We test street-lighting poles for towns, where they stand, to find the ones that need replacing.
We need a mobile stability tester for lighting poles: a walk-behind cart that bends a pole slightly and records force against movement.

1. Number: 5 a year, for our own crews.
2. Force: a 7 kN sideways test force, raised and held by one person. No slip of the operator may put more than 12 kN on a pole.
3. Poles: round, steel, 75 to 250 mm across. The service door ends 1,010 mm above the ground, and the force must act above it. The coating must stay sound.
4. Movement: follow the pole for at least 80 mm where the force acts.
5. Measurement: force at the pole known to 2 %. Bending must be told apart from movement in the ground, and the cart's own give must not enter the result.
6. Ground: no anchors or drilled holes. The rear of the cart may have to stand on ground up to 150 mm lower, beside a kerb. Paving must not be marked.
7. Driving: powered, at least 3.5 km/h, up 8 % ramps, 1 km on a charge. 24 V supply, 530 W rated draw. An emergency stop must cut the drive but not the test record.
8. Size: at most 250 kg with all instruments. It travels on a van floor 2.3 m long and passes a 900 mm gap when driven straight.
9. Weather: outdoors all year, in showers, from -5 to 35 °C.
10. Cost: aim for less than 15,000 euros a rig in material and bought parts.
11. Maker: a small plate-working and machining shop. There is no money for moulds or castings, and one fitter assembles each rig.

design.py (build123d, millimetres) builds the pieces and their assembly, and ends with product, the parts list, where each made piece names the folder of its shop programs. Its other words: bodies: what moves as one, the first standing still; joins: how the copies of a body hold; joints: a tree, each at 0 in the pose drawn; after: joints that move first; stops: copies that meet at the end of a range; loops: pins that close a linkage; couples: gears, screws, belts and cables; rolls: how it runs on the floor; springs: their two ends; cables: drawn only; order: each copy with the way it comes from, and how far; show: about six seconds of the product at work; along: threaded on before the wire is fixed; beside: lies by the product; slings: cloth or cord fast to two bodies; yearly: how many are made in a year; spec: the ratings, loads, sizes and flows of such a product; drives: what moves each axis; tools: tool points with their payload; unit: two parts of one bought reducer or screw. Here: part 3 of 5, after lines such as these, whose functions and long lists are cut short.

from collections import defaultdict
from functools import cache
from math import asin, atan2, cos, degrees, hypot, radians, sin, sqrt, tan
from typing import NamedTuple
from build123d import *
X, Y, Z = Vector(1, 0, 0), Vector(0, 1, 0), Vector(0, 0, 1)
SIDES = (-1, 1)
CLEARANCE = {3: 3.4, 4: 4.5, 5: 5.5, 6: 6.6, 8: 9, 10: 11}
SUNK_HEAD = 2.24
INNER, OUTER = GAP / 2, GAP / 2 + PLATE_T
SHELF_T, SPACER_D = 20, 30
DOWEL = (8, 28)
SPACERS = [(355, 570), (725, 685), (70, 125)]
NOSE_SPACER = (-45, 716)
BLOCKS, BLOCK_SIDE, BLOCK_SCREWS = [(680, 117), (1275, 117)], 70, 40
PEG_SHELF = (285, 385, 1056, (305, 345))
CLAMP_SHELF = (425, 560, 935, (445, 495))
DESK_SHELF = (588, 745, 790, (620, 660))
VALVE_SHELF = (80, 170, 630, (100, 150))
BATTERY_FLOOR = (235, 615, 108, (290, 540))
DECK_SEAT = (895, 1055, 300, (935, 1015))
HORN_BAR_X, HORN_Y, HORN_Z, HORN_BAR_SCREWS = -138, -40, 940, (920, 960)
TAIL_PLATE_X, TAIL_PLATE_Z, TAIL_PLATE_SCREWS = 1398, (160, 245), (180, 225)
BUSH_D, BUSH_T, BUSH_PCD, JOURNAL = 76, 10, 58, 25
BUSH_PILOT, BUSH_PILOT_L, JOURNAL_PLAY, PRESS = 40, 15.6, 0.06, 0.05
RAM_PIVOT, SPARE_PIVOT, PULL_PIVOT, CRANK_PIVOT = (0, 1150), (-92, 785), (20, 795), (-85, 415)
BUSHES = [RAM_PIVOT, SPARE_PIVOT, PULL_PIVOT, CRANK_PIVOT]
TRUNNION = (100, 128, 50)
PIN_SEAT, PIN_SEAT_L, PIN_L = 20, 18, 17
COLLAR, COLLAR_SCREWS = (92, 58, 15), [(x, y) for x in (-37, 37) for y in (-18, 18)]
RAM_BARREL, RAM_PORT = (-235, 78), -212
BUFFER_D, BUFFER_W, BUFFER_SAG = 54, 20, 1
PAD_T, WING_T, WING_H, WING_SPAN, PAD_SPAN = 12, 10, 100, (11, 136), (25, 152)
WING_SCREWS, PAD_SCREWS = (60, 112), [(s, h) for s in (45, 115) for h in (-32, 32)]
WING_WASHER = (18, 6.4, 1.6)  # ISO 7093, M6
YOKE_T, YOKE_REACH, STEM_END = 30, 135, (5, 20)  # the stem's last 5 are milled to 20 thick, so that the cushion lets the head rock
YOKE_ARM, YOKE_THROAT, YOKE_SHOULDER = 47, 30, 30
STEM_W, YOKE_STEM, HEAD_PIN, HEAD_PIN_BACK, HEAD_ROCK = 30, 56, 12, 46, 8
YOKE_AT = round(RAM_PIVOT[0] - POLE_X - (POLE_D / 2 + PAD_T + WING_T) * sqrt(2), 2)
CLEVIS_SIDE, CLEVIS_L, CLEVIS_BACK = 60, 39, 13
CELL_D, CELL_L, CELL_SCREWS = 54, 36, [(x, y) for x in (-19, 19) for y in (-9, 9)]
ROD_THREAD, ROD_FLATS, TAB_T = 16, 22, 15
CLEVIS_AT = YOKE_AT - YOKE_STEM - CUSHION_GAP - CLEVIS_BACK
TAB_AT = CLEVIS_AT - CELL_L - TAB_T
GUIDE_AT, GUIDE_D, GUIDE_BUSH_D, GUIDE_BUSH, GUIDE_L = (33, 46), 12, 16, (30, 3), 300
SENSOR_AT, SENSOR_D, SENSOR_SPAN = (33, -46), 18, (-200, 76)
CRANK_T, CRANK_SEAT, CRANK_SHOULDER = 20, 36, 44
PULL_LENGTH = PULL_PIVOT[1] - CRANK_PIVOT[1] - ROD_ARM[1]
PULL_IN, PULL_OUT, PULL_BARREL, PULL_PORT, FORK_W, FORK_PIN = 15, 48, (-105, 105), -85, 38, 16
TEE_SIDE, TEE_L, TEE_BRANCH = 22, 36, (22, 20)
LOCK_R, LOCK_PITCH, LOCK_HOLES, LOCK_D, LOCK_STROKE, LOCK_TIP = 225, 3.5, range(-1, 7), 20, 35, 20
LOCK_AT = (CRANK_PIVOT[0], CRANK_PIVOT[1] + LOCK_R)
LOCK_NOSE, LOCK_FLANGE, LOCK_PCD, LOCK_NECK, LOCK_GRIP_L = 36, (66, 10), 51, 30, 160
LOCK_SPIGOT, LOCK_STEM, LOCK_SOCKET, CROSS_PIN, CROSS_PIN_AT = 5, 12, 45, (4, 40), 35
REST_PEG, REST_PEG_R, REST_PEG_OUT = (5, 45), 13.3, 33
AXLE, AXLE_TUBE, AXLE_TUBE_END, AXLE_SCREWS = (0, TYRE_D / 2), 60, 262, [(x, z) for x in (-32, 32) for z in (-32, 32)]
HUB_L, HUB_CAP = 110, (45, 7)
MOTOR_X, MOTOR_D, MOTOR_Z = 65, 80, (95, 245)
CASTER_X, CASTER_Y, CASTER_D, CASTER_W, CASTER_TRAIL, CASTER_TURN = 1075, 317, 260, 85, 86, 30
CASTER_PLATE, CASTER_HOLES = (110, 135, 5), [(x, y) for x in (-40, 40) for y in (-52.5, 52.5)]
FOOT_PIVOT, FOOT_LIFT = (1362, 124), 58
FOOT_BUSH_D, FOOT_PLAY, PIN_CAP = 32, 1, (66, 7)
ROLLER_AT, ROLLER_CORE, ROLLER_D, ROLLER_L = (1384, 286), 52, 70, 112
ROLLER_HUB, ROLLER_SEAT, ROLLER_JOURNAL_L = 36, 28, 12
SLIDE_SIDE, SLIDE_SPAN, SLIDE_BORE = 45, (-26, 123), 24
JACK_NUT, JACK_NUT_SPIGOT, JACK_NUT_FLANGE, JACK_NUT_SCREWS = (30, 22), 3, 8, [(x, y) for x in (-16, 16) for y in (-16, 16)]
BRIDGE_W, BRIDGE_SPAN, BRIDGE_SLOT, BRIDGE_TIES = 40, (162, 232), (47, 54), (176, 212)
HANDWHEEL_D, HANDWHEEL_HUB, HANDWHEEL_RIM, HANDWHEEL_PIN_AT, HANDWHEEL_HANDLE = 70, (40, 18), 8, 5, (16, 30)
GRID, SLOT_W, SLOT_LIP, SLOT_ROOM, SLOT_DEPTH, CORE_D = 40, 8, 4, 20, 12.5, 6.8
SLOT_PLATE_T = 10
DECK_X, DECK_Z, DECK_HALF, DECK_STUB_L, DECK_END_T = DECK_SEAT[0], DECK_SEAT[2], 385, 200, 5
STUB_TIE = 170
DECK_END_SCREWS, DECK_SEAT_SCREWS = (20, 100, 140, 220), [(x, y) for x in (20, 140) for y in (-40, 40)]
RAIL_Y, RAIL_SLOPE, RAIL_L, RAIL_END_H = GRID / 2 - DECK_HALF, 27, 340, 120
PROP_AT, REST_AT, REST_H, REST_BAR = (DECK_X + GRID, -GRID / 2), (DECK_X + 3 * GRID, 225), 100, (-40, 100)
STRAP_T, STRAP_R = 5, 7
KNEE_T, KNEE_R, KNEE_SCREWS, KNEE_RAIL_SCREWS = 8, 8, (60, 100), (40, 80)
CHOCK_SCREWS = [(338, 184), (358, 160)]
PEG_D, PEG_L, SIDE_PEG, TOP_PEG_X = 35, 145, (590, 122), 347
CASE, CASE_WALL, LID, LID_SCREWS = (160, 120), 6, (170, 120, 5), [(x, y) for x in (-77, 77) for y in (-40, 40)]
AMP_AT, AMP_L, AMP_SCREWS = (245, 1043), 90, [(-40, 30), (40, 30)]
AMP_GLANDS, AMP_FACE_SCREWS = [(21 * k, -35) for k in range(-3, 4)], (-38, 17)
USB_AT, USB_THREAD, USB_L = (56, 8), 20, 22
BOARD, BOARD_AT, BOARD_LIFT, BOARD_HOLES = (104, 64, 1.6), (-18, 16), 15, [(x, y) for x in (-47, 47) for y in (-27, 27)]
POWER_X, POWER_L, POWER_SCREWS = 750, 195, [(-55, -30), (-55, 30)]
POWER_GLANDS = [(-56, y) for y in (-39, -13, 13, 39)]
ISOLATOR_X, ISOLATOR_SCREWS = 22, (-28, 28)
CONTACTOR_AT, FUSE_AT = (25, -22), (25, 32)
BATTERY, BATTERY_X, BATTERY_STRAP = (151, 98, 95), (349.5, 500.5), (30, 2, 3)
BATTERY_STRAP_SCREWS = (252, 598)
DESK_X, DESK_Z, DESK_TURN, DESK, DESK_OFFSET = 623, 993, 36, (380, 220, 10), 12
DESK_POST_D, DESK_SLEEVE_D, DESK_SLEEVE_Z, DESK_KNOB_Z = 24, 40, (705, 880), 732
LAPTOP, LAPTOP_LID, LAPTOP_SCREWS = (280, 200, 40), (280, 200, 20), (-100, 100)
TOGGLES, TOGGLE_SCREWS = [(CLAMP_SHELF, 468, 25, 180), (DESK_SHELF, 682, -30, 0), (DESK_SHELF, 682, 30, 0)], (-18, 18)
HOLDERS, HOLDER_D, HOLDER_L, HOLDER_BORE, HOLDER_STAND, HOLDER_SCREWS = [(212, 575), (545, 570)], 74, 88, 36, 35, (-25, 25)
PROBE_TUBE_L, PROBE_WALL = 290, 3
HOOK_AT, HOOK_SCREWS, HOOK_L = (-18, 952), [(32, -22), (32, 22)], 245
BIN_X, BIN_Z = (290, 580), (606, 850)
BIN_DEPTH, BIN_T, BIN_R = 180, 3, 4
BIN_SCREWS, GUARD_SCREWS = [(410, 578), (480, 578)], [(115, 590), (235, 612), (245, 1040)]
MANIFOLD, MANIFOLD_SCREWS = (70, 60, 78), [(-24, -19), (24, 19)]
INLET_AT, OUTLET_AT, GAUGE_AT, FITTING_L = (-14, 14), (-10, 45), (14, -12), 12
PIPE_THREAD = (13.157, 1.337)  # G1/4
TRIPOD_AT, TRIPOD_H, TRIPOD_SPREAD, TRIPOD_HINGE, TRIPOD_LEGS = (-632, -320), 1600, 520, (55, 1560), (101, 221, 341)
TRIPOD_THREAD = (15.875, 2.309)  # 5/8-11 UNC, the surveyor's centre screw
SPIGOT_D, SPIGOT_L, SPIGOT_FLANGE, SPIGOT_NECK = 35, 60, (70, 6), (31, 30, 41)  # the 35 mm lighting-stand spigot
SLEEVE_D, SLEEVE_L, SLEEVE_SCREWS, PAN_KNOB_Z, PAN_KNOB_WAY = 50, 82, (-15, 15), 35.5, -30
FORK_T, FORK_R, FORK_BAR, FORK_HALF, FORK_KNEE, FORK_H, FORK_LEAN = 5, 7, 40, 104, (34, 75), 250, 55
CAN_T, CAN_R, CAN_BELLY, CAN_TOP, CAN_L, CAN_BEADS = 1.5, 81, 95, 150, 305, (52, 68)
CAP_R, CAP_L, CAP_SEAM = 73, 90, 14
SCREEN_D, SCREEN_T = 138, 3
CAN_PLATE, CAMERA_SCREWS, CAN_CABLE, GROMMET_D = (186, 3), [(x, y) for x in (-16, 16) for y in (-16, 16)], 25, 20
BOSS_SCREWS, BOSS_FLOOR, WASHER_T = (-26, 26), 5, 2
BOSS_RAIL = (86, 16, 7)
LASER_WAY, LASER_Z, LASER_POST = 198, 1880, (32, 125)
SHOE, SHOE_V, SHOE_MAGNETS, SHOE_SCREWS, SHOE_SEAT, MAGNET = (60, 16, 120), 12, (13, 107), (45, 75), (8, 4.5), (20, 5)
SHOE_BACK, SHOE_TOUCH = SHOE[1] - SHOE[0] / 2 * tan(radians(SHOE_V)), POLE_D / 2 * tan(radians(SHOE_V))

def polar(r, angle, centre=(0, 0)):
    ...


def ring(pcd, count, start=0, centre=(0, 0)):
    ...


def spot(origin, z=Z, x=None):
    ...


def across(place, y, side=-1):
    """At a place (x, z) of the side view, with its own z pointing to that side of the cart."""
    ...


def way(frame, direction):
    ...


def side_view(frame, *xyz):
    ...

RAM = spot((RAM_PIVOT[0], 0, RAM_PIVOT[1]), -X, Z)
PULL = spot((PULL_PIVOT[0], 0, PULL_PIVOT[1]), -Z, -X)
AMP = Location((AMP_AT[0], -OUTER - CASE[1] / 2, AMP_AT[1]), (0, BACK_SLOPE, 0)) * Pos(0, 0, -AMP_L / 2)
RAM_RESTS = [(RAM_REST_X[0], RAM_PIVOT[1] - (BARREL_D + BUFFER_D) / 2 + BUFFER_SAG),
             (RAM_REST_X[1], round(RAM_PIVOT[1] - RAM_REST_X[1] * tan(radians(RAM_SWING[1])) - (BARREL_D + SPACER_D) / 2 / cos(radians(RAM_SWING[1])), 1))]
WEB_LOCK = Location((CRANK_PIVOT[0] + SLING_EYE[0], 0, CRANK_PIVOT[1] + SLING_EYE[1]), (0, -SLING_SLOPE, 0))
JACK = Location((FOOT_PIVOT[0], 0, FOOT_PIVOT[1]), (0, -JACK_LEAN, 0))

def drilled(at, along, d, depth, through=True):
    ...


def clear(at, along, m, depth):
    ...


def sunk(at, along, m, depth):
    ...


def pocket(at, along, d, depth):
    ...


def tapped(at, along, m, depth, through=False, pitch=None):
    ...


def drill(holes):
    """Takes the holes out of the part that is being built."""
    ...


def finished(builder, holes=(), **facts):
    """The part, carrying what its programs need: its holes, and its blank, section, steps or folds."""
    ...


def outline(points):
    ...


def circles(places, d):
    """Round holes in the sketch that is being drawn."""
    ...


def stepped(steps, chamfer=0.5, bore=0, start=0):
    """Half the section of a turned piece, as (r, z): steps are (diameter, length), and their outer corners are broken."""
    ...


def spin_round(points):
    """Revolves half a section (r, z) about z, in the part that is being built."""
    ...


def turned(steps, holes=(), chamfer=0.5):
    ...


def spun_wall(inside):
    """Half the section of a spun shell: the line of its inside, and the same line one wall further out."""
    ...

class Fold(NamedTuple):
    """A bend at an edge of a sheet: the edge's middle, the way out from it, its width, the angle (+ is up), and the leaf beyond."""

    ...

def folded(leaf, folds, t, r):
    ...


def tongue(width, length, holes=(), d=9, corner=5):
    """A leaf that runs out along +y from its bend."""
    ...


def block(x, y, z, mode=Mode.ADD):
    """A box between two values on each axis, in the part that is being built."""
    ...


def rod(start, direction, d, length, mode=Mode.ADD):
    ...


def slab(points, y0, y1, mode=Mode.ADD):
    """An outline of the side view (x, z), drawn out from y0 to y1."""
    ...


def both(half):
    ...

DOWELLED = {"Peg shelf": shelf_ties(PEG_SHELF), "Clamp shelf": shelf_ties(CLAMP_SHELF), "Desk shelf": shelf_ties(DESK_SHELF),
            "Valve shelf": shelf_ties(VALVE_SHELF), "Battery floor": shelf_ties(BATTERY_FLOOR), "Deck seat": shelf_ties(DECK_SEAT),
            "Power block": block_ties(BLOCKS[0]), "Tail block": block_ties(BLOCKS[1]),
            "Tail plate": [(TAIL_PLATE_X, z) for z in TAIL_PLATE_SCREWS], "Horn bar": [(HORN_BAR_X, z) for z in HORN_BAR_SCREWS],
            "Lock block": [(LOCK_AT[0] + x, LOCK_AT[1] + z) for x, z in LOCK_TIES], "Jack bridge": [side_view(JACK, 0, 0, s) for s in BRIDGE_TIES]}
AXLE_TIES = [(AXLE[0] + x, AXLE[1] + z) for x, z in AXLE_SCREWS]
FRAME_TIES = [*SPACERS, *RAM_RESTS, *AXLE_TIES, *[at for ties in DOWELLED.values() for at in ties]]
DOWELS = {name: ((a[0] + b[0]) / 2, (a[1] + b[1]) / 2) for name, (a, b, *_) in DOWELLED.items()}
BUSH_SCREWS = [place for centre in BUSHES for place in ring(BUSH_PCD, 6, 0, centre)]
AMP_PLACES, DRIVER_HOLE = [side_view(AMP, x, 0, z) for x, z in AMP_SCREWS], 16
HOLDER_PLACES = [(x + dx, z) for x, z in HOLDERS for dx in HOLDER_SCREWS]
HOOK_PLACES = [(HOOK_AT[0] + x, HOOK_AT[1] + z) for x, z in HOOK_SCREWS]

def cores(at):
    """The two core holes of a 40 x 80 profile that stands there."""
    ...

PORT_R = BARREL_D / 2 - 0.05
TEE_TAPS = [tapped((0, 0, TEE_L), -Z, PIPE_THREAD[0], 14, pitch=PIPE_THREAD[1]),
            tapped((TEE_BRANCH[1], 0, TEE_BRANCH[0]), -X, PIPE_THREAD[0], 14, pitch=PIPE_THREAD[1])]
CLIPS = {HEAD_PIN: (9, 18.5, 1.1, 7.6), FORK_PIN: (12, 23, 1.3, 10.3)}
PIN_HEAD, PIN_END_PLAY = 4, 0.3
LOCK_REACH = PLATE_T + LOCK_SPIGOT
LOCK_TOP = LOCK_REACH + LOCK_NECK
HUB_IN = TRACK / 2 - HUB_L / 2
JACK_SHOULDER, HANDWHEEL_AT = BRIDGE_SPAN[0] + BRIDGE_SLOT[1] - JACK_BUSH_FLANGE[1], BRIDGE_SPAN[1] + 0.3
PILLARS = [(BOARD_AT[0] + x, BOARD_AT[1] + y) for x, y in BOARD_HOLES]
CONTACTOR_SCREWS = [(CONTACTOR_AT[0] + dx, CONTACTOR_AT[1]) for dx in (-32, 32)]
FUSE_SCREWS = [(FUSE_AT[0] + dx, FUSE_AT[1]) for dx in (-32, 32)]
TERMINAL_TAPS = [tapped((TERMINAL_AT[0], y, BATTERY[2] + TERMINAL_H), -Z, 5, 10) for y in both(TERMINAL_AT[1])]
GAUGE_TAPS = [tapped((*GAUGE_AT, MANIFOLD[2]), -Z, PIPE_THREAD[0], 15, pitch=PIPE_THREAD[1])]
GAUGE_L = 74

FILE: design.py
def make_manifold():
    with BuildPart() as p:
        with BuildSketch():
            RectangleRounded(*MANIFOLD[:2], 3)
            circles(MANIFOLD_SCREWS, CLEARANCE[6])
        extrude(amount=MANIFOLD[2])
        for at in MANIFOLD_SCREWS:
            rod((*at, 18), Z, 12, MANIFOLD[2], Mode.SUBTRACT)
        rod((MANIFOLD[0] / 2, *OUTLET_AT), X, 20, FITTING_L)
        rod((*INLET_AT, MANIFOLD[2]), Z, 20, FITTING_L)
        drill(GAUGE_TAPS)
    return p.part


def make_pressure_sensor():
    with BuildPart() as p:
        spin_round(stepped([(PIPE_THREAD[0], 12), (28, 14), (22, 8), (28, 14), (22, 8), (28, 14), (12, GAUGE_L - 58)], 1, start=-12))
    return p.part


# ---------------------------------------------------------------- desk and fittings


def make_desk_sleeve():
    length, knob = DESK_SLEEVE_Z[1] - DESK_SLEEVE_Z[0], DESK_KNOB_Z - DESK_SLEEVE_Z[0]
    bore = DESK_POST_D + 0.2
    return turned([(DESK_SLEEVE_D, length)], [drilled((0, 0, 0), Z, bore, length),
                                              tapped((0, -DESK_SLEEVE_D / 2, knob), Y, 8, (DESK_SLEEVE_D - bore) / 2 + 1, through=True)], chamfer=1)


def make_desk_post():
    length = DESK_Z - DESK_SLEEVE_Z[0]
    return turned([(DESK_POST_D, length)], [tapped((0, 0, length), -Z, 8, 27)], chamfer=1)


def make_desk():
    t = DESK[2]
    holes = [sunk((0, 0, t), -Z, 8, t), *[clear((DESK_OFFSET + x, 0, t), -Z, 5, t) for x in LAPTOP_SCREWS]]
    with BuildPart() as p:
        with BuildSketch() as blank:
            with Locations((DESK_OFFSET, 0)):
                RectangleRounded(*DESK[:2], 20)
        extrude(amount=t)
        drill(holes)
    return finished(p, holes, blank=blank.sketch)


def star_knob(d, m, stud):
    """Its origin is the face that bears; the stud points to -z."""
    with BuildPart() as p:
        with BuildSketch(Plane.XY.offset(10)):
            Circle(d / 2)
            circles(ring(d * 1.22, 6), d * 0.42)
        extrude(amount=d * 0.3)
        rod((0, 0, 0), Z, 2.4 * m, 10)
        rod((0, 0, 0), -Z, m, stud)
    return p.part


DESK_KNOB_STUD, CAN_KNOB_STUD, PAN_KNOB_STUD, CLAW_KNOB_STUD = 90, 25, 16, 20


def make_desk_knob():
    return star_knob(50, 8, DESK_KNOB_STUD)


def make_can_knob():
    return star_knob(44, 8, CAN_KNOB_STUD)


def make_pan_knob():
    return star_knob(50, 8, PAN_KNOB_STUD)


def make_claw_knob():
    return star_knob(25, 6, CLAW_KNOB_STUD)


LAPTOP_TAPS = [tapped((x, 0, 0), Z, 5, 12) for x in LAPTOP_SCREWS]


def make_laptop_base():
    with BuildPart() as p:
        with BuildSketch():
            RectangleRounded(*LAPTOP[:2], 10)
        extrude(amount=LAPTOP[2] - 10)
        for x in range(-105, -15, 16):
            block((x, x + 10), (-LAPTOP[1] / 2, -LAPTOP[1] / 2 + 3), (10, 18), Mode.SUBTRACT)
        # The lid's catch, and the power switch
        for x, z in ((both(20), (18, 30)), ((92, 116), (8, 20))):
            block(x, (-LAPTOP[1] / 2, -LAPTOP[1] / 2 + 2), z, Mode.SUBTRACT)
        drill(LAPTOP_TAPS)
    return p.part


def make_laptop_deck():
    with BuildPart() as p:
        with BuildSketch():
            RectangleRounded(*LAPTOP[:2], 10)
        extrude(amount=10)
        block(both(120), (-35, 60), (8, 10), Mode.SUBTRACT)
        block(both(32), (-88, -48), (9, 10), Mode.SUBTRACT)
        block(both(30), (72, 98), (10, 20))
    return p.part


LAPTOP_SCREEN = (218, 142)


def make_laptop_lid():
    """Upright from its hinge; the screen looks to +z."""
    w, h, t = LAPTOP_LID
    with BuildPart() as p:
        with BuildSketch():
            with Locations((0, h / 2)):
                RectangleRounded(w, h, 12)
        extrude(amount=-t)
        # The bezel is scalloped between its corner bumpers, and carries the latch
        with BuildSketch():
            with Locations(*[(x, h / 2) for x in both(w / 2)]):
                Ellipse(22, 72)
            with Locations((0, h)):
                Ellipse(108, 12)
        extrude(amount=-5, mode=Mode.SUBTRACT)
        block(both(12), (h - 2, h + 7), (-14, -7))
        with BuildSketch():
            with Locations(*[(x, y) for x in both(w / 2 - 13) for y in (14, h - 14)]):
                Circle(13)
                Circle(4, mode=Mode.SUBTRACT)
        extrude(amount=3)
        block(both(LAPTOP_SCREEN[0] / 2), (38, 38 + LAPTOP_SCREEN[1]), (-4, 0), Mode.SUBTRACT)
        for x in range(-50, 51, 20):
            block((x - 6, x + 6), (14, 21), (-1.5, 0), Mode.SUBTRACT)
    return p.part


def make_laptop_screen():
    with BuildPart() as p:
        block(both(LAPTOP_SCREEN[0] / 2), (38, 38 + LAPTOP_SCREEN[1]), (-4, -2))
    return p.part


def make_toggle_base():
    """It holds stowed tools on a shelf; its arm and spindle are left out"""
    with BuildPart() as p:
        with BuildSketch():
            RectangleRounded(30, 52, 4)
            circles([(0, y) for y in TOGGLE_SCREWS], CLEARANCE[5])
        extrude(amount=5)
        block(both(10), both(9), (5, 24))
    return p.part


def make_toggle_handle():
    with BuildPart() as p:
        slab([(-9, 0), (9, 0), (52, 30, 5), (42, 45, 5)], *both(8))
    return p.part


def make_holder():
    """A sleeve along z, whose flat lies on the side plate; a set screw grips what it carries."""
    steps = [(HOLDER_D, HOLDER_L)]
    holes = [drilled((0, 0, 0), Z, HOLDER_BORE + 0.2, HOLDER_L),
             *[tapped((HOLDER_STAND, 0, HOLDER_L / 2 + z), -X, 6, HOLDER_STAND - HOLDER_BORE / 2 + 0.5, through=True) for z in HOLDER_SCREWS],
             tapped((0, HOLDER_D / 2, HOLDER_L / 2), -Y, 6, (HOLDER_D - HOLDER_BORE) / 2 + 0.5, through=True)]
    with BuildPart() as p:
        spin_round(stepped(steps, 1.5))
        block((HOLDER_STAND, HOLDER_D), both(HOLDER_D), (0, HOLDER_L), Mode.SUBTRACT)
        drill(holes)
    return finished(p, holes, steps=steps, chamfer=1.5)


def make_tilt_sensor():
    with BuildPart() as p:
        spin_round(stepped([(HOLDER_BORE, HOLDER_L + 42), (68, 22), (40, 8)], 2, start=-HOLDER_L / 2 - 42))
        rod((0, 0, HOLDER_L / 2 + 30), -Z, 24, 10, Mode.SUBTRACT)
    return p.part


def make_probe_tube():
    with BuildPart() as p:
        with BuildSketch():
            Circle(HOLDER_BORE / 2)
            Circle(HOLDER_BORE / 2 - PROBE_WALL, mode=Mode.SUBTRACT)
        extrude(amount=PROBE_TUBE_L)
    return p.part


def make_sling_hook():
    with BuildSketch() as foot:
        add(outline([(STRAP_R + STRAP_T, -40), (55, -40, 10), (55, 40, 10), (STRAP_R + STRAP_T, 40)]))
        circles(HOOK_SCREWS, CLEARANCE[6])
    with BuildSketch() as arm:
        add(outline([(-40, 0), (40, 0), (40, 14), (22, 60, 30), (2, HOOK_L - 55, 12), (28, HOOK_L - 35, 5), (-8, HOOK_L, 6), (-36, HOOK_L - 15, 10),
                     (-22, 60, 30), (-40, 14)]))
    return folded(foot.sketch, [Fold((STRAP_R + STRAP_T, 0), 180, 80, 90, arm.sketch)], STRAP_T, STRAP_R)


def make_bin():
    """Open toward the far plate; its outer wall keeps the cart's x and z."""
    reach = BIN_T + BIN_R
    x0, x1, z0, z1 = BIN_X[0] + reach, BIN_X[1] - reach, BIN_Z[0] + reach, BIN_Z[1]
    middle, depth = (x0 + x1) / 2, BIN_DEPTH - reach
    with BuildSketch() as wall:
        add(outline([(x0, z0), (x1, z0), (x1, z1 - 30), (x0, z1)]))
        circles([(x0, z0), (x1, z0)], 8)
    tab = tongue(x1 - x0 - 12, 40, [(middle - x, BIN_Z[0] - BIN_R - z) for x, z in BIN_SCREWS], CLEARANCE[6])
    sides = [Fold((x, (z0 + 6 + top) / 2), heading, top - z0 - 6, 90, tongue(top - z0 - 6, depth - 1)) for x, top, heading in ((x0, z1, 180), (x1, z1 - 30, 0))]
    floor = Fold((middle, z0), -90, x1 - x0 - 12, 90, tongue(x1 - x0 - 12, depth - reach, corner=0), (Fold((0, depth - reach), 90, x1 - x0 - 12, -90, tab),))
    return folded(wall.sketch, [floor, *sides], BIN_T, BIN_R)


def make_hose_guard():
    with BuildPart() as p:
        with BuildSketch() as blank:
            add(outline([(80, 572, 8), (150, 572, 8), (200, 596, 8), (286, 596, 6), (286, 1010, 8), (240, 1066, 8), (200, 1040, 8)]))
            with Locations((170, 728)):
                SlotOverall(140, 24, rotation=54, mode=Mode.SUBTRACT)
            circles(GUARD_SCREWS, CLEARANCE[6])
        extrude(amount=BIN_T)
    return finished(p, blank=blank.sketch)


# ---------------------------------------------------------------- tripod and camera can

LEG_L = hypot(TRIPOD_SPREAD - TRIPOD_HINGE[0], TRIPOD_HINGE[1])
LEG_CLAMP, LEG_SHOE = 760, 150


def make_tripod_head():
    with BuildPart() as p:
        spin_round(stepped([(60, 22), (140, 12), (TRIPOD_THREAD[0], 16)], 1.5, start=TRIPOD_H - 34))
        with Locations((0, 0, TRIPOD_HINGE[1] + 9)):
            with PolarLocations(TRIPOD_HINGE[0] - 8, 3, TRIPOD_LEGS[0]):
                Box(44, 30, 42)
    return p.part


def make_upper_leg():
    """The leg's pieces run down z from the hinge; x points outward."""
    with BuildPart() as p:
        for side in SIDES:
            slab([(-13, 12, 10), (13, 12, 10), (13, -34), (-13, -34)], *sorted((side * 15, side * 43)))
            rod((0, side * 30, -34), -Z, 22, LEG_CLAMP - 34)
        block(both(13), both(43), (-42, -30))
        with BuildSketch(Plane.XY.offset(-LEG_CLAMP)):
            RectangleRounded(34, 88, 10)
            RectangleRounded(24, 36, 5, mode=Mode.SUBTRACT)
        extrude(amount=-85)
    return p.part


def make_lower_leg():
    with BuildPart() as p:
        with BuildSketch(Plane.XY.offset(70 - LEG_CLAMP)):
            RectangleRounded(24, 36, 5)
        extrude(amount=-(LEG_L - LEG_SHOE - LEG_CLAMP + 70))
    return p.part


def make_leg_clamp():
    with BuildPart() as p:
        block((17, 26), both(42), (-LEG_CLAMP - 38, -LEG_CLAMP - 8))
        slab([(26, -LEG_CLAMP - 10), (48, -LEG_CLAMP - 12, 8), (50, -LEG_CLAMP - 85, 5), (36, -LEG_CLAMP - 85, 5), (34, -LEG_CLAMP - 36),
              (26, -LEG_CLAMP - 36)], *both(11))
    return p.part


def make_leg_shoe():
    with BuildPart() as p:
        spin_round([(0, -LEG_L), (5, 18 - LEG_L), (8, 30 - LEG_L), (22, LEG_SHOE - 45 - LEG_L), (23, LEG_SHOE - LEG_L), (0, LEG_SHOE - LEG_L)])
        slab([(10, 70 - LEG_L), (50, LEG_SHOE - 18 - LEG_L), (50, LEG_SHOE - 10 - LEG_L), (10, LEG_SHOE - 4 - LEG_L)], *both(10))
    return p.part


def make_spigot():
    neck, z0, z1 = SPIGOT_NECK
    d = SPIGOT_D - 0.1
    return turned([SPIGOT_FLANGE, (d, z0), (neck, z1 - z0), (d, SPIGOT_L - z1)], [tapped((0, 0, 0), Z, TRIPOD_THREAD[0], 20, pitch=TRIPOD_THREAD[1])])


def make_pan_sleeve():
    knob = Vector(*polar(1, PAN_KNOB_WAY))
    holes = [pocket((0, 0, 0), Z, SPIGOT_D, SPIGOT_L + 2), *[tapped((0, y, SLEEVE_L), -Z, 6, 13) for y in SLEEVE_SCREWS],
             tapped(knob * (SLEEVE_D / 2) + Z * PAN_KNOB_Z, -knob, 8, (SLEEVE_D - SPIGOT_D) / 2 + 0.6, through=True)]
    return turned([(SLEEVE_D, SLEEVE_L)], holes, chamfer=1)


def make_can_yoke():
    """Its arms lean back, so that the tilt axis lies behind the pan axis."""
    w, out, rise = FORK_BAR / 2, *FORK_KNEE
    first = Vector(out, rise).get_angle(X)
    set_1, set_2 = (FORK_R * tan(radians(a / 2)) for a in (first, 90 - first))
    base, knee, arm = FORK_HALF - out - set_1, hypot(out, rise) - set_1 - set_2, FORK_H - rise - set_2
    with BuildSketch() as bottom:
        Rectangle(FORK_BAR, 2 * base)
        circles([(0, y) for y in SLEEVE_SCREWS], CLEARANCE[6])
    folds = []
    for side in SIDES:
        low, high = -side * FORK_LEAN * 0.4, -side * FORK_LEAN * 0.6
        with BuildSketch() as knee_leaf:
            add(outline([(-w, 0), (w, 0), (w, 14), (w + low, knee - 14), (w + low, knee), (low - w, knee), (low - w, knee - 14), (-w, 14)]))
        with BuildSketch() as arm_leaf:
            add(outline([(-w, 0), (w, 0), (w, 14), (w + high * 1.1, arm + w, 16), (high * 1.1 - w, arm + w, 16), (-w, 14)]))
            circles([(high, arm)], 8.3)
        folds.append(Fold((0, side * base), 90 * side, FORK_BAR, first, knee_leaf.sketch, (Fold((low, knee), 90, FORK_BAR, 90 - first, arm_leaf.sketch),)))
    return folded(bottom.sketch, folds, FORK_T, FORK_R)


# The spun shells stand on the inside of their flat end
CAN_INSIDE = [(6, 0), (CAN_R, 0, 5), *[c for z in CAN_BEADS for c in ((CAN_R, z - 6, 5), (CAN_R + 3, z, 3), (CAN_R, z + 6, 5))],
              (CAN_R, CAN_L - 62, 12), (CAN_BELLY, CAN_L - 28, 12), (CAN_BELLY, CAN_L)]
CAP_INSIDE = [(SCREEN_D / 2 - 9, 0), (CAP_R, 0, 3), (CAP_R, 42, 6), (CAN_BELLY + CAN_T + 0.3, 64, 8), (CAN_BELLY + CAN_T + 0.3, CAP_L)]
SEAM_WAYS = [Vector(*at) for at in ring(2, 4, 45)]
BOSS_R = CAN_R + CAN_T


def make_can_barrel():
    holes = [*[clear((x, y, -CAN_T), Z, 4, CAN_T) for x, y in CAMERA_SCREWS], drilled((BOSS_R, 0, CAN_CABLE), -X, GROMMET_D, CAN_T + 1),
             *[drilled((0, side * BOSS_R, CAN_TOP + z), Y * -side, 2.7, CAN_T + 0.1) for side in SIDES for z in BOSS_SCREWS],
             *[drilled(out * (CAN_BELLY + CAN_T) + Z * (CAN_L - CAP_SEAM / 2), -out, 2.7, CAN_T + 0.1) for out in SEAM_WAYS]]
    with BuildPart() as p:
        spin_round(spun_wall(CAN_INSIDE))
        drill(holes)
    return finished(p, holes)

CAP_OUT = CAN_BELLY + 2 * CAN_T + 0.3


def make_can_cap():
    holes = [drilled(out * CAP_OUT + Z * (CAP_L - CAP_SEAM / 2), -out, 3.8, CAN_T + 0.1) for out in SEAM_WAYS]
    with BuildPart() as p:
        spin_round(spun_wall(CAP_INSIDE))
        drill(holes)
    return finished(p, holes)


def make_can_plate():
    with BuildPart() as p:
        with BuildSketch() as blank:
            RectangleRounded(CAN_PLATE[0], CAN_PLATE[0], 30)
            circles(CAMERA_SCREWS, CLEARANCE[4])
        extrude(amount=CAN_PLATE[1])
    return finished(p, blank=blank.sketch)


def make_screen():
    with BuildPart() as p:
        with BuildSketch() as blank:
            Circle(SCREEN_D / 2)
        extrude(amount=SCREEN_T)
    return finished(p, blank=blank.sketch)


CAMERA_TAPS = [tapped((x, y, 0), Z, 4, 9) for x, y in CAMERA_SCREWS]


def make_camera():
    """It looks down the can at the screen"""
    with BuildPart() as p:
        with BuildSketch():
            RectangleRounded(44, 44, 4)
        extrude(amount=42)
        spin_round(stepped([(30, 12), (34, 26)], 1, start=42))
        drill(CAMERA_TAPS)
    return p.part


BOSS_EAR = 6


def make_tilt_boss():
    """A saddle on the barrel with an M8 nut glued in, and a rail that runs on to the belly; z points out from the can's axis."""
    top = FORK_HALF - WASHER_T
    with BuildPart() as p:
        with BuildSketch(Plane.XY.offset(BOSS_R - 4)):
            SlotOverall(2 * BOSS_SCREWS[1] + 18, 22)
            circles([(x, 0) for x in BOSS_SCREWS], 4)
        extrude(amount=4 + BOSS_EAR)
        rod((0, 0, BOSS_R - 4), Z, 36, top - BOSS_R + 4)
        reach, width, height = BOSS_RAIL
        block((-reach, BOSS_SCREWS[0] - 5), both(width / 2), (BOSS_R - 4, BOSS_R + height))
        block((-reach, BOSS_SCREWS[0] - 12), both(width / 2 - 4), (BOSS_R + 3, BOSS_R + height), Mode.SUBTRACT)
        rod((-reach, 0, 0), X, 2 * BOSS_R, 2 * reach, Mode.SUBTRACT)
        rod((0, 0, top), -Z, 8.4, BOSS_FLOOR, Mode.SUBTRACT)
        with BuildSketch(Plane.XY.offset(top - BOSS_FLOOR)):
            RegularPolygon(FLATS[8] / 2 + 0.15, 6, major_radius=False)
        extrude(amount=-20, mode=Mode.SUBTRACT)
    return p.part


def make_friction_washer():
    with BuildPart() as p:
        with BuildSketch() as blank:
            Circle(17)
            Circle(4.2, mode=Mode.SUBTRACT)
        extrude(amount=WASHER_T)
    return finished(p, blank=blank.sketch)


# ---------------------------------------------------------------- instruments on the pole


# The magnets lie in the flanks of the V, on the two lines where it touches the pole
MAGNET_SEATS = [Rot(0, 0, -side * SHOE_V) * spot((side * SHOE_TOUCH, 0, z), Y) for side in SIDES for z in SHOE_MAGNETS]


def make_magnet_shoe():
    """It stands along z, with the root of its V at y = 0"""
    (w, t, length), (seat_d, seat) = SHOE, SHOE_SEAT
    holes = [*[pocket(at.position, way(at, Z), MAGNET[0] + 0.2, MAGNET[1]) for at in MAGNET_SEATS],
             *[pocket((0, SHOE_BACK - t, z), Y, seat_d, t - SHOE_BACK + seat) for z in SHOE_SCREWS],
             *[clear((0, SHOE_BACK - t, z), Y, 4, t) for z in SHOE_SCREWS]]
    with BuildPart() as p:
        with BuildSketch():
            add(outline([(0, 0), (w / 2, SHOE_BACK - t), (w / 2, SHOE_BACK), (-w / 2, SHOE_BACK), (-w / 2, SHOE_BACK - t)]))
        extrude(amount=length)
        drill(holes)
    return finished(p, holes)


def make_laser_post():
    d, length = LASER_POST
    return turned([LASER_POST], [tapped((0, 0, 0), Z, 8, 14), *[tapped((0, -d / 2, z), Y, 4, 13) for z in SHOE_SCREWS]], chamfer=2)


STEM_L = 90


def make_arm_stem():
    """The gauge arm's pieces hang from the post."""
    with BuildPart() as p:
        spin_round(stepped([(14, STEM_L), (8, 12)], 0.5, start=-STEM_L))
    return p.part


def make_arm_collar():
    with BuildPart() as p:
        spin_round(stepped([(20, 42)], 2, start=-STEM_L - 42))
    return p.part


def make_arm_joint():
    top = -STEM_L - 42
    with BuildPart() as p:
        spin_round([(0, top - 58), (5, top - 58), (5, top - 36), (16, top - 32, 8), (16, top, 10), (0, top)])
        rod((-22, 0, top - 17), X, 18, 44)
    return p.part


LASER_AT, LASER_AIM = Vector(0, 30, -STEM_L - 140), Vector(-0.57, 0.43, 0.7).normalized()  # at the middle of the screen


def make_arm_grip():
    start = Vector(0, 0, -STEM_L - 100)
    with BuildPart() as p:
        rod(start, -Z, 10, 8)
        rod(start - Z * 6, LASER_AT - start + Z * 6, 8, (LASER_AT - start + Z * 6).length)
        rod(LASER_AT - LASER_AIM * 10, LASER_AIM, 18, 20)
    return p.part


def make_laser():
    with BuildPart() as p:
        spin_round(stepped([(10, 60)], 1))
    return p.part


FOOT_SENSOR_R = 13
FOOT_SENSOR_TAPS = [tapped((0, -FOOT_SENSOR_R, z + 10), Y, 4, 13) for z in SHOE_SCREWS]


def make_foot_sensor():
    with BuildPart() as p:
        spin_round(stepped([(2 * FOOT_SENSOR_R, 135), (18, 110), (28, 26), (10, 78)], 1))
        drill(FOOT_SENSOR_TAPS)
    return p.part


# ---------------------------------------------------------------- standard parts

HEAD_D = {"ISO4762": {3: 5.5, 4: 7, 5: 8.5, 6: 10, 8: 13}, "ISO7380": {4: 7.6, 5: 9.5, 6: 10.5, 8: 14}}
SOCKET = {3: 2.5, 4: 3, 5: 4, 6: 5, 8: 6}
FLATS = {6: 10, 8: 13}


@cache
def make_screw(standard, d, length):
    r = d / 2
    shank = [(0, -length), (0.8 * r, -length), (r, 0.1 * d - length)]
    head = HEAD_D.get(standard, {}).get(d, 0) / 2
    section, top, key = {
        "ISO4762": ([(r, 0), (head, 0), (head, 0.9 * d), (0.9 * head, d), (0, d)], d, SOCKET.get(d)),
        "ISO7380": ([(r, 0), (head, 0), (head, 0.15 * d), (0.7 * head, 0.42 * d), (0.45 * head, 0.55 * d), (0, 0.55 * d)], 0.55 * d, 0.6 * d),
        "ISO10642": ([(r, -0.62 * d), (SUNK_HEAD * r, 0), (0, 0)], 0, 0.62 * d),
        "ISO4026": ([(r, 0), (0, 0)], 0, r),
        "ISO4017": ([(r, 0), (0, 0)], 0, None),
        "TAPPING": ([(r, 0), (0.95 * d, 0), (0.95 * d, 0.48 * d), (0.65 * d, 0.83 * d), (0, 0.83 * d)], 0.83 * d, 0.6 * d),
    }[standard]
    with BuildPart() as p:
        spin_round(shank + section)
        with BuildSketch(Plane.XY.offset(top)):
            RegularPolygon((key or FLATS[d]) / 2, 6, major_radius=False)
        extrude(amount=-0.45 * d if key else 0.66 * d, mode=Mode.SUBTRACT if key else Mode.ADD)
    return p.part


NUT_T = 6.8


def make_nut():
    with BuildPart() as p:
        with BuildSketch():
            RegularPolygon(FLATS[8] / 2, 6, major_radius=False)
            Circle(4, mode=Mode.SUBTRACT)
        extrude(amount=NUT_T)
    return p.part


def make_lock_nut():
    with BuildPart() as p:
        with BuildSketch():
            RegularPolygon(FLATS[6] / 2, 6, major_radius=False)
        extrude(amount=5.2)
        rod((0, 0, 5.2), Z, 9, 1.8)
        rod((0, 0, 0), Z, 6, 7, Mode.SUBTRACT)
    return p.part


def make_wing_washer():
    d, bore, t = WING_WASHER
    with BuildPart() as p:
        with BuildSketch():
            Circle(d / 2)
            Circle(bore / 2, mode=Mode.SUBTRACT)
        extrude(amount=t)
    return p.part


def make_clip(pin):
    groove, outside, t, mouth = CLIPS[pin]
    with BuildPart() as p:
        with BuildSketch():
            Circle(outside / 2)
            Circle(groove / 2, mode=Mode.SUBTRACT)
            with Locations((outside / 2, 0)):
                Rectangle(outside, mouth, mode=Mode.SUBTRACT)
        extrude(amount=t)
    return p.part


def make_grommet():
    """About the middle of its wall; slit, it goes round the camera's lead once the USB plug has passed the hole."""
    with BuildPart() as p:
        spin_round(stepped([(GROMMET_D + 4, 2), (GROMMET_D, 2.6), (GROMMET_D + 4, 2)], 0.6, 6.6, -3.3))
        block((0, GROMMET_D), both(0.1), both(4), Mode.SUBTRACT)
    return p.part


def make_dowel():
    with BuildPart() as p:
        spin_round(stepped([DOWEL], 0.8))
    return p.part


def make_magnet():
    with BuildPart() as p:
        rod((0, 0, 0), Z, *MAGNET)
    return p.part


@cache
def make_gland(m):
    flats, height = {12: (15, 22), 16: (19, 25)}[m]
    with BuildPart() as p:
        spin_round([(0, -8), (m / 2, -8), (m / 2, 5.5), (flats * 0.555, 5.5), (flats * 0.555, height - 5), (m / 2, height), (0, height)])
        with BuildSketch():
            RegularPolygon(flats / 2, 6, major_radius=False)
        extrude(amount=3.5)
        rod((0, 0, -8), Z, m - 5.5, height + 8, Mode.SUBTRACT)
    return p.part


# ---------------------------------------------------------------- where each copy goes, in the order of assembly

# All screws but the knobs, the lid screws and those on the batteries and the foot's pin are set with medium thread locker

places, bodies, joins, screws_used = defaultdict(list), defaultdict(list, frame=[]), [], {}
SCREW_NAMES = {"ISO4762": "Cap screw", "ISO10642": "Countersunk screw", "ISO7380": "Button screw", "ISO4026": "Set screw", "ISO4017": "Hexagon bolt",
               "TAPPING": "Tapping screw"}
CAP, SUNK, BUTTON, SET, HEX, TAPPING = SCREW_NAMES


def numbers(vector):
    return [round(v, 4) for v in Vector(vector)]


class Bench:
    """A list of assembly steps: the whole product, or a group that is built aside. It returns the names of the copies that it places."""

    def __init__(self, name=None, body="frame"):
        self.name, self.body, self.steps = name, body, []

    def copy(self, piece, place, body=None):
        places[piece].append(place)
        bodies[body or self.body].append(name := f"{piece}-{len(places[piece])}")
        return name

    def step(self, names, source, travel, **how):
        self.steps.append({"put": names, **({"from": numbers(source), "travel": travel} if source else {}), **how})
        return names

    def put(self, piece, place, source=None, travel=120, body=None, **how):
        return self.step([self.copy(piece, place, body)], source, travel, **how)[0]

    def unit(self, parts, source=None, travel=120):
        """The parts of one bought unit: (piece, place) or (piece, place, body)."""
        return self.step([self.copy(*part) for part in parts], source, travel)

    def take(self, group, source, travel):
        self.steps.append({"group": group.name, "steps": group.steps})
        self.step(["@" + group.name], source, travel)

    def screw(self, standard, d, length, spots, body=None, **how):
        """Each goes in along its own axis."""
        piece, by_way = f"{SCREW_NAMES[standard]} {'M' * (standard != TAPPING)}{d}x{length}", defaultdict(list)
        screws_used[piece] = (standard, d, length)
        for place in spots:
            by_way[tuple(numbers(way(place, Z)))].append(self.copy(piece, place, body))
        return [name for source, names in by_way.items() for name in self.step(names, None if how else source, length + 12, **how)]

    def slot_nuts(self, spots, travel):
        """They slide in from the profile's end."""
        self.step([self.copy("Slot nut", place) for place in spots], way(spots[0], X), travel)


def lifted(spots, by):
    return [place * Pos(0, 0, by) for place in spots]


def over(frame, points, z=0):
    """Places on a face that looks along the frame's +z."""
    return [frame * Pos(*at, z) for at in points]


def under(frame, points, z=0):
    return [frame * spot((*at, z), -Z, X) for at in points]


def outside(points, side, out=0):
    """Places on a side plate's outer face."""
    return [across(at, side * (OUTER + out), side) for at in points]


def fit_bushes(side):
    for at in BUSHES:
        cart.put("Flange bush", across(at, side * (OUTER - BUSH_PILOT_L), side), Y * side, 40)
    cart.screw(SUNK, 5, 20, outside(BUSH_SCREWS, side, BUSH_T))


def trunnion(bench, piece, frame, pivot):
    name = bench.put(piece, frame)
    for side in SIDES:
        joins.append([bench.put("Trunnion pin", across(pivot, side * (TRUNNION[1] / 2 + PIN_L), -side), Y * side, 30), name, "press"])


def pin_through(bench, piece, clip, at, grip, body):
    """Its head lies on the far side, its clip on the near."""
    pin = bench.put(piece, across(at, grip / 2 + PIN_HEAD), Y, grip + 25, body)
    joins.append([bench.put(clip, across(at, -grip / 2 - PIN_END_PLAY - 0.05) * Rot(0, 0, 180), X, 30, body), pin, "snap"])


def close_case(bench, piece, frame, z, outward):
    """The lids are bedded on a film of non-setting sealant"""
    bench.put(piece, frame * Pos(0, 0, z if outward > 0 else z - LID[2]), way(frame, Z * outward), 70)
    bench.screw(SUNK, 3, 12, (over if outward > 0 else under)(frame, LID_SCREWS, z + outward * LID[2]))


def fit_glands(bench, m, spots):
    bench.step([bench.copy(f"Gland M{m}", place) for place in spots], way(spots[0], Z), 20)


def on_floor(sizes):
    return Pos(0, 0, sizes[2] - SHELF_T)


def dowel(bench, member, side=1):
    """Pressed into the member's end on that side."""
    joins.append([bench.put("Dowel", across(DOWELS[member], side * OUTER, -side), Y * side, 35, "frame"), f"{member}-1", "press"])


def fix(bench, member):
    """The member goes into the far plate by its dowel, and is screwed to it at once."""
    dowel(bench, member)
    cart.take(bench, -Y, 150)
    cart.screw(SUNK, 8, 35, outside(DOWELLED[member], 1))


cart = Bench()
cart.put("Far side plate", across((0, 0), OUTER))
fit_bushes(1)

# Cross members, each with what it carries
spacers = {}
for at in [*SPACERS, *RAM_RESTS, NOSE_SPACER]:
    spacers[at] = cart.put("Spacer", across(at, INNER), -Y, 150)
    cart.screw(HEX if at == NOSE_SPACER else SUNK, 8, 35, outside([at], 1))
joins.append([cart.put("Ram buffer", across(RAM_RESTS[0], BUFFER_W / 2), -Y, 100), spacers[RAM_RESTS[0]], "press"])

bench = Bench("tail block")
bench.put("Tail block", across(BLOCKS[1], 0))
dowel(bench, "Tail block", -1)
fix(bench, "Tail block")

bench = Bench("deck seat")
bench.put("Deck seat", on_floor(DECK_SEAT))
fix(bench, "Deck seat")

bench = Bench("peg shelf")
bench.put("Peg shelf", on_floor(PEG_SHELF))
bench.put("Stow peg", Pos(TOP_PEG_X, 0, PEG_SHELF[2]), Z)
bench.screw(CAP, 8, 35, under(on_floor(PEG_SHELF), [(TOP_PEG_X, 0)]))
fix(bench, "Peg shelf")

for piece, sizes in (("Clamp shelf", CLAMP_SHELF), ("Desk shelf", DESK_SHELF)):
    bench = Bench(piece.lower())
    bench.put(piece, on_floor(sizes))
    for frame in [Location((x, y, sizes[2]), turn) for on, x, y, turn in TOGGLES if on is sizes]:
        bench.unit([("Toggle clamp base", frame), ("Toggle clamp handle", frame * Pos(0, 0, 24))], Z)
        bench.screw(CAP, 5, 16, over(frame, [(0, y) for y in TOGGLE_SCREWS], 5))
    if sizes is DESK_SHELF:
        bench.put("Desk sleeve", Pos(DESK_X, 0, DESK_SLEEVE_Z[0]), Z)
        bench.screw(SET, 8, 12, [spot((DESK_X - DESK_SLEEVE_D / 2 - 12, 0, sizes[2] - SHELF_T / 2), -X)])
    fix(bench, piece)

VALVES = Pos((VALVE_SHELF[0] + VALVE_SHELF[1]) / 2, 0, VALVE_SHELF[2])
PRESSURE_SENSOR = VALVES * Pos(*GAUGE_AT, MANIFOLD[2])
bench = Bench("valve shelf")
bench.put("Valve shelf", on_floor(VALVE_SHELF))
bench.put("Valve block", VALVES, Z)
bench.screw(CAP, 6, 30, over(VALVES, MANIFOLD_SCREWS, 18))
bench.put("Pressure sensor", PRESSURE_SENSOR, Z, 30)
fix(bench, "Valve shelf")

bench = Bench("battery floor")
bench.put("Battery floor", on_floor(BATTERY_FLOOR))
for x in BATTERY_X:
    bench.put("Battery", Pos(x, 0, BATTERY_FLOOR[2]), Z)
bench.put("Battery strap", Pos(sum(BATTERY_X) / 2, 0, BATTERY_FLOOR[2] + BATTERY[2]), Z)
bench.screw(CAP, 6, 16, [Pos(x, 0, BATTERY_FLOOR[2] + BATTERY_STRAP[1]) for x in BATTERY_STRAP_SCREWS])
LINK_FRONT, MINUS, PLUS, LINK_REAR = [Pos(x, 0, BATTERY_FLOOR[2]) * Pos(tap.at) for x in BATTERY_X for tap in TERMINAL_TAPS]
bench.put("Main fuse", PLUS, Z, 30)
bench.screw(CAP, 5, 10, lifted([PLUS], 2))
bench.screw(CAP, 5, 8, [LINK_FRONT, MINUS, LINK_REAR])
fix(bench, "Battery floor")

POWER = Pos(POWER_X, 0, BLOCKS[0][1] + BLOCK_SIDE / 2 + LID[2])
ISOLATOR = POWER * Pos(ISOLATOR_X, 0, POWER_L + LID[2])
bench = Bench("power box")
bench.put("Power case", POWER)
close_case(bench, "Power floor", POWER, 0, -1)
bench.put("Contactor", POWER * Pos(*CONTACTOR_AT), Z, 220)
bench.put("Fuse holder", POWER * Pos(*FUSE_AT), Z, 220)
bench.screw(CAP, 4, 10, over(POWER, CONTACTOR_SCREWS + FUSE_SCREWS, 5))
bench.put("Power block", across(BLOCKS[0], 0), -Z)
bench.screw(CAP, 8, 20, over(POWER, POWER_SCREWS))
close_case(bench, "Power lid", POWER, POWER_L, 1)
bench.unit([("Isolator", ISOLATOR), ("Isolator knob", ISOLATOR * Pos(0, 0, 32))], Z, 60)
bench.screw(CAP, 4, 10, over(ISOLATOR, [(0, y) for y in ISOLATOR_SCREWS], 5))
fit_glands(bench, 16, over(POWER, POWER_GLANDS, POWER_L + LID[2]))
fix(bench, "Power block")

bench = Bench("horn bar")
bench.put("Horn bar", spot((HORN_BAR_X + SHELF_T / 2, 0, 0), -X, Z))
horn = bench.put("Sling horn", spot((HORN_BAR_X - SHELF_T / 2, HORN_Y, HORN_Z), -X), -X)
bench.screw(CAP, 8, 35, [spot((HORN_BAR_X + SHELF_T / 2, HORN_Y, HORN_Z), X)])
fix(bench, "Horn bar")

WHEELS = {"near wheel": across(AXLE, -HUB_IN, -1), "far wheel": across(AXLE, HUB_IN, 1)}
MOTOR = Pos(AXLE[0] + MOTOR_X, 0, AXLE[1] + MOTOR_Z[0])
cart.unit([("Transaxle", across(AXLE, 0)), ("Drive motor", MOTOR), *[("Half shaft", frame, body) for body, frame in WHEELS.items()]], -Y, 500)
cart.screw(SUNK, 8, 35, outside(AXLE_TIES, 1))

# Foot jack
JACK_UP, NUT_AT = way(JACK, Z), JACK * Pos(0, 0, SLIDE_SPAN[1])
bridge = Bench("jack bridge")
bridge.put("Jack bridge", JACK)
joins.append([bridge.put("Jack bush", JACK * spot((0, 0, BRIDGE_SPAN[1]), -Z), -JACK_UP, 80), "Jack bridge-1", "press"])
bench = Bench("foot jack", "foot slide")
bench.put("Foot slide", JACK)
bench.put("Foot bush", across(FOOT_PIVOT, OUTER), -Y, 120)
bench.screw(SET, 6, 10, [JACK * spot((0, 0, -FOOT_BUSH_D / 2 - 10), -Z)])
bench.unit([("Jack nut", NUT_AT), ("Jack screw", JACK, "jack")], JACK_UP, 50)
bench.screw(SUNK, 5, 20, over(NUT_AT, JACK_NUT_SCREWS, JACK_NUT_FLANGE))
bench.take(bridge, JACK_UP, 100)
handwheel = bench.put("Handwheel", JACK * Pos(0, 0, HANDWHEEL_AT), JACK_UP, 30, "jack")
cross_pin = bench.put("Cross pin", JACK * spot((0, 0, HANDWHEEL_AT + HANDWHEEL_PIN_AT), X), way(JACK, X), 50, "jack")
joins += [[cross_pin, "Jack screw-1", "press"], [cross_pin, handwheel, "press"]]
fix(bench, "Jack bridge")

# Tail plate and roller
bench = Bench("tail plate")
bench.put("Tail plate", spot((TAIL_PLATE_X + SHELF_T / 2, 0, 0), -X, Z))
fix(bench, "Tail plate")
bench = Bench("roller", "roller")
core = bench.put("Roller core", across(ROLLER_AT, INNER - 0.3 + ROLLER_JOURNAL_L))
joins.append([bench.put("Roller tyre", across(ROLLER_AT, ROLLER_L / 2 - 5), -Y, 150), core, "press"])
cart.take(bench, -Y, 170)

# Sling pull
ROD_EYE, WEB_LOCK_PIN = (PULL_PIVOT[0], PULL_PIVOT[1] - PULL_LENGTH), side_view(WEB_LOCK, 0, 0, 0)
PULL_TEE = PULL * spot((-PORT_R, 0, PULL_PORT), -X, -Z)
PULL_SENSOR = PULL_TEE * spot(TEE_TAPS[1].at, X)
crank = Bench("crank", "crank")
shaft = crank.put("Crank shaft", across(CRANK_PIVOT, TRUNNION[1] / 2 + BUSH_PILOT_L + BUSH_T))
joins.append([crank.put("Crank", across(CRANK_PIVOT, CRANK_T / 2), -Y), shaft, "press"])
crank.put("Webbing lock", WEB_LOCK, way(WEB_LOCK, -X), 60, "webbing lock")
pin_through(crank, "Fork pin", "Fork clip", WEB_LOCK_PIN, FORK_W, "webbing lock")
bench = Bench("sling pull", "pull barrel")
trunnion(bench, "Pull block", PULL * Rot(0, 180, 0), PULL_PIVOT)
bench.unit([("Pull cylinder", PULL), ("Pull rod", PULL, "pull rod")], Z, 320)
bench.screw(CAP, 8, 35, under(PULL, COLLAR_SCREWS, -TRUNNION[2] / 2 - COLLAR[2]))
bench.put("Gauge tee", PULL_TEE, X, 30)
bench.put("Hose nipple", PULL_TEE * Pos(0, 0, TEE_L), X, 30)
bench.put("Pull pressure sensor", PULL_SENSOR, Z, 30)
bench.take(crank, -X, 200)
pin_through(bench, "Fork pin", "Fork clip", ROD_EYE, FORK_W, "pull rod")
cart.take(bench, -Y, 200)

# The lock block straddles the crank, so its far dowel is driven in from outside
bench = Bench("lock block")
bench.put("Lock block", across(LOCK_AT, 0))
dowel(bench, "Lock block", -1)
cart.take(bench, -X, 170)
dowel(cart, "Lock block")
cart.screw(SUNK, 8, 35, outside(DOWELLED["Lock block"], 1))

# Ram
YOKE = RAM * spot((-YOKE_T / 2, 0, YOKE_AT), X, Z)
HEAD_PIVOT = side_view(YOKE, -HEAD_PIN_BACK, 0, YOKE_T / 2)
head = Bench("head", "head")
head.put("Head yoke", YOKE)
for side in SIDES:
    wing = YOKE * spot((0, 0, YOKE_T / 2), polar(1, -45 * side), polar(1, 45 * side))
    head.put("Head wing", wing, -X)
    inner, outer = under(wing, [(s, 0) for s in WING_SCREWS], -YOKE_ARM)
    head.put("Wing washer", inner, way(inner, Z), 10)
    head.screw(CAP, 6, 55, [inner * Pos(0, 0, WING_WASHER[2]), outer])
    head.put("Head pad", wing * Pos(0, 0, WING_T), -X)
    head.screw(BUTTON, 5, 20, under(wing, PAD_SCREWS))
CELL, CLEVIS = RAM * Pos(0, 0, TAB_AT + TAB_T), RAM * Location((0, 0, CLEVIS_AT), 90)
cell = Bench("load cell", "ram")
cell.put("Load cell", CELL)
cell.put("Ram tab", RAM * Pos(0, 0, TAB_AT), X, 20)
cell.screw(SUNK, 5, 25, under(CELL, CELL_SCREWS, -TAB_T))
clevis = cell.put("Head clevis", CLEVIS, -X, 20)
cell.screw(SUNK, 5, 25, over(CELL, CELL_SCREWS, CELL_L + CLEVIS_BACK))
joins.append([cell.put("Head cushion", CLEVIS * Pos(0, 0, CLEVIS_BACK), -X, 40), clevis, "glue"])
bench = Bench("ram", "ram barrel")
trunnion(bench, "Ram block", RAM, RAM_PIVOT)
joins.append([bench.put("Guide bush", RAM * Pos(*GUIDE_AT, TRUNNION[2] / 2 - GUIDE_BUSH[0]), -X, 50), "Ram block-1", "press"])
bench.unit([("Push cylinder", RAM), ("Push rod", RAM, "ram")], -X, 300)
bench.screw(CAP, 8, 35, over(RAM, COLLAR_SCREWS, TRUNNION[2] / 2 + COLLAR[2]))
bench.put("Hose nipple", RAM * spot((-PORT_R, 0, RAM_PORT), -X), -Z, 30)
bench.unit([("Travel sensor", RAM * Pos(*SENSOR_AT)), ("Travel sensor rod", RAM * Pos(*SENSOR_AT), "ram")], -X, 300)
bench.screw(SET, 5, 8, [RAM * spot((SENSOR_AT[0] + (SENSOR_D - 0.1) / 2 + 8, SENSOR_AT[1], 0), X)])
bench.put("Guide rod", RAM * Pos(*GUIDE_AT, TAB_AT - GUIDE_L), -X, 360, "ram")
bench.take(cell, -X, 50)
bench.screw(CAP, 6, 25, over(CELL, [GUIDE_AT]), "ram")
bench.screw(CAP, 4, 25, over(CELL, [SENSOR_AT]), "ram")
bench.take(head, -X, 80)
pin_through(bench, "Head pin", "Head clip", HEAD_PIVOT, CLEVIS_SIDE, "ram")
cart.take(bench, -Y, 220)

# The near plate, with its holders, closes the frame; the amplifier box covers one of its screws
amplifier = Bench("amplifier box")
amplifier.put("Amplifier floor", AMP * Pos(0, 0, -LID[2]))
amplifier.step([amplifier.copy("Board pillar", place) for place in over(AMP, PILLARS)], way(AMP, Z), 30)
amplifier.put("Measuring board", AMP * Pos(*BOARD_AT, BOARD_LIFT), way(AMP, Z), 30)
amplifier.screw(CAP, 3, 6, over(AMP, PILLARS, BOARD_LIFT + BOARD[2]))
fit_glands(amplifier, 12, under(AMP, AMP_GLANDS, -LID[2]))
USB_SOCKET = AMP * spot((*USB_AT, -LID[2]), -Z, X)
amplifier.put("USB socket", USB_SOCKET, way(AMP, -Z), 30)
amplifier.put("Amplifier case", AMP, way(AMP, Z), 60)
amplifier.screw(SUNK, 3, 12, under(AMP, LID_SCREWS, -LID[2]))
amplifier.screw(BUTTON, 4, 8, [AMP * spot((x, -CASE[1] / 2, AMP_L / 2), -Y) for x in AMP_FACE_SCREWS])
close_case(amplifier, "Amplifier lid", AMP, AMP_L, 1)
HOLDER_FRAMES = [spot((x, -OUTER - HOLDER_STAND, z), X, Y) for x, z in HOLDERS]
bench = Bench("near side")
bench.put("Near side plate", across((0, 0), -INNER))
for frame in HOLDER_FRAMES:
    bench.put("Holder", frame * Pos(0, 0, -HOLDER_L / 2), -Y, 40)
bench.screw(CAP, 6, 25, [across(at, -INNER, 1) for at in HOLDER_PLACES])
bench.put("Tilt sensor", HOLDER_FRAMES[0], X, 150)
bench.put("Probe tube", HOLDER_FRAMES[1] * Pos(0, 0, 10 - PROBE_TUBE_L / 2), X, 260)
bench.screw(SET, 6, 16, [frame * spot((0, HOLDER_BORE / 2 + 16, 0), Y) for frame in HOLDER_FRAMES])
bench.put("Stow peg", across(SIDE_PEG, -OUTER), -Y, 40)
bench.screw(CAP, 8, 30, [across(SIDE_PEG, -INNER, 1)])
cart.take(bench, -Y, 360)
cart.screw(SUNK, 8, 35, outside(FRAME_TIES, -1))
cart.screw(HEX, 8, 35, outside([NOSE_SPACER], -1))
fit_bushes(-1)
cart.take(amplifier, -Y, 60)
cart.screw(CAP, 6, 22, [across(at, -INNER, 1) for at in AMP_PLACES])

LOCK = across(LOCK_AT, LOCK_REACH - OUTER)
LOCK_GRIP = LOCK * Pos(0, 0, LOCK_TOP)
bench = Bench("sling lock", "lock")
bench.put("Lock sleeve", LOCK, body="frame")
bench.put("Lock spring", LOCK * Pos(0, 0, -LOCK_STROKE), Y, 120, "frame")
lock_pin = bench.put("Lock pin", across(LOCK_AT, LOCK_TIP), Y, 190)
cart.take(bench, -Y, 120)
cart.screw(SUNK, 5, 20, outside(ring(LOCK_PCD, 3, 90, LOCK_AT), -1, LOCK_FLANGE[1]))
bench = Bench("lock grip", "lock")
grip = bench.put("Lock grip", LOCK_GRIP)
bench.put("Rest peg", *under(LOCK_GRIP, [(0, -REST_PEG_R)], -REST_PEG_OUT), Y, 30)
cart.take(bench, -Y, 90)
cross_pin = cart.put("Cross pin", LOCK_GRIP * spot((0, 0, CROSS_PIN_AT), X), -X, 50, "lock")
joins += [[cross_pin, lock_pin, "press"], [cross_pin, grip, "press"]]

cart.put("Sling hook", across(HOOK_AT, -OUTER), -Y, 40)
cart.screw(BUTTON, 6, 16, outside(HOOK_PLACES, -1, STRAP_T))
cart.put("Chock", across((0, 0), -OUTER), -Y, 40)
cart.screw(CAP, 6, 35, outside(CHOCK_SCREWS, -1, SHELF_T))
cart.put("Hose guard", across((0, 0), OUTER + BIN_T), Y, 40)
cart.put("Bin", across((0, 0), OUTER + BIN_DEPTH), Y, 40)
cart.screw(BUTTON, 6, 16, outside(BIN_SCREWS + GUARD_SCREWS, 1, BIN_T))

# Wheels
for body, frame in WHEELS.items():
    cart.unit([("Rim", frame, body), ("Tyre", frame, body), ("Tyre valve", frame * Pos(*polar(92.5, -12), HUB_L - 52), body)], way(frame, Z), 130)
    cart.put("Hub cap", frame * Pos(0, 0, HUB_L), way(frame, Z), 30, body)
    cart.screw(SUNK, 8, 25, [frame * Pos(0, 0, HUB_L + HUB_CAP[1])], body)


# Deck and casters
def through_slot(bench, spots):
    """Two screws, 40 apart, pass through a slot plate and a profile into the cores of the next."""
    first, second = (place.position for place in spots)
    bench.put("Slot plate", spot(first * 1.5 - second * 0.5, way(spots[0], Z), second - first), way(spots[0], Z), 12)
    bench.screw(CAP, 8, 70, lifted(spots, SLOT_PLATE_T))


def deck_nuts(points):
    return [spot((x, y, DECK_Z), -Z, Y) for x, y in points]


DECK_MID = DECK_Z + GRID / 2
SEAT_POINTS = [(DECK_X + x, y) for x, y in DECK_SEAT_SCREWS]
KNEE_POINTS = [(DECK_X + s, RAIL_Y) for s in KNEE_SCREWS]
CASTER_POINTS = [(CASTER_X + x, side * CASTER_Y + y) for side in SIDES for x, y in CASTER_HOLES]
STUB_NUTS = {side: spot((REST_AT[0] + GRID, side * (DECK_HALF - STUB_TIE), DECK_MID), X, Y) for side in SIDES}
for piece, x, behind in (("Front deck rail", PROP_AT[0], []), ("Rear deck rail", REST_AT[0], list(STUB_NUTS.values()))):
    bench = Bench(piece.lower())
    bench.put(piece, across((x, DECK_MID), DECK_HALF))
    bench.slot_nuts(deck_nuts([at for at in SEAT_POINTS + KNEE_POINTS + CASTER_POINTS if abs(at[0] - x) < GRID]) + behind, 2 * DECK_HALF + 20)
    cart.take(bench, -Y, 2 * DECK_HALF)
cart.screw(CAP, 8, 30, lifted(deck_nuts(SEAT_POINTS), SHELF_T))
cart.put("Tiller prop", Pos(*PROP_AT, DECK_Z + GRID), Z, 400)
cart.screw(CAP, 8, 80, lifted(deck_nuts(cores(PROP_AT)), SHELF_T))
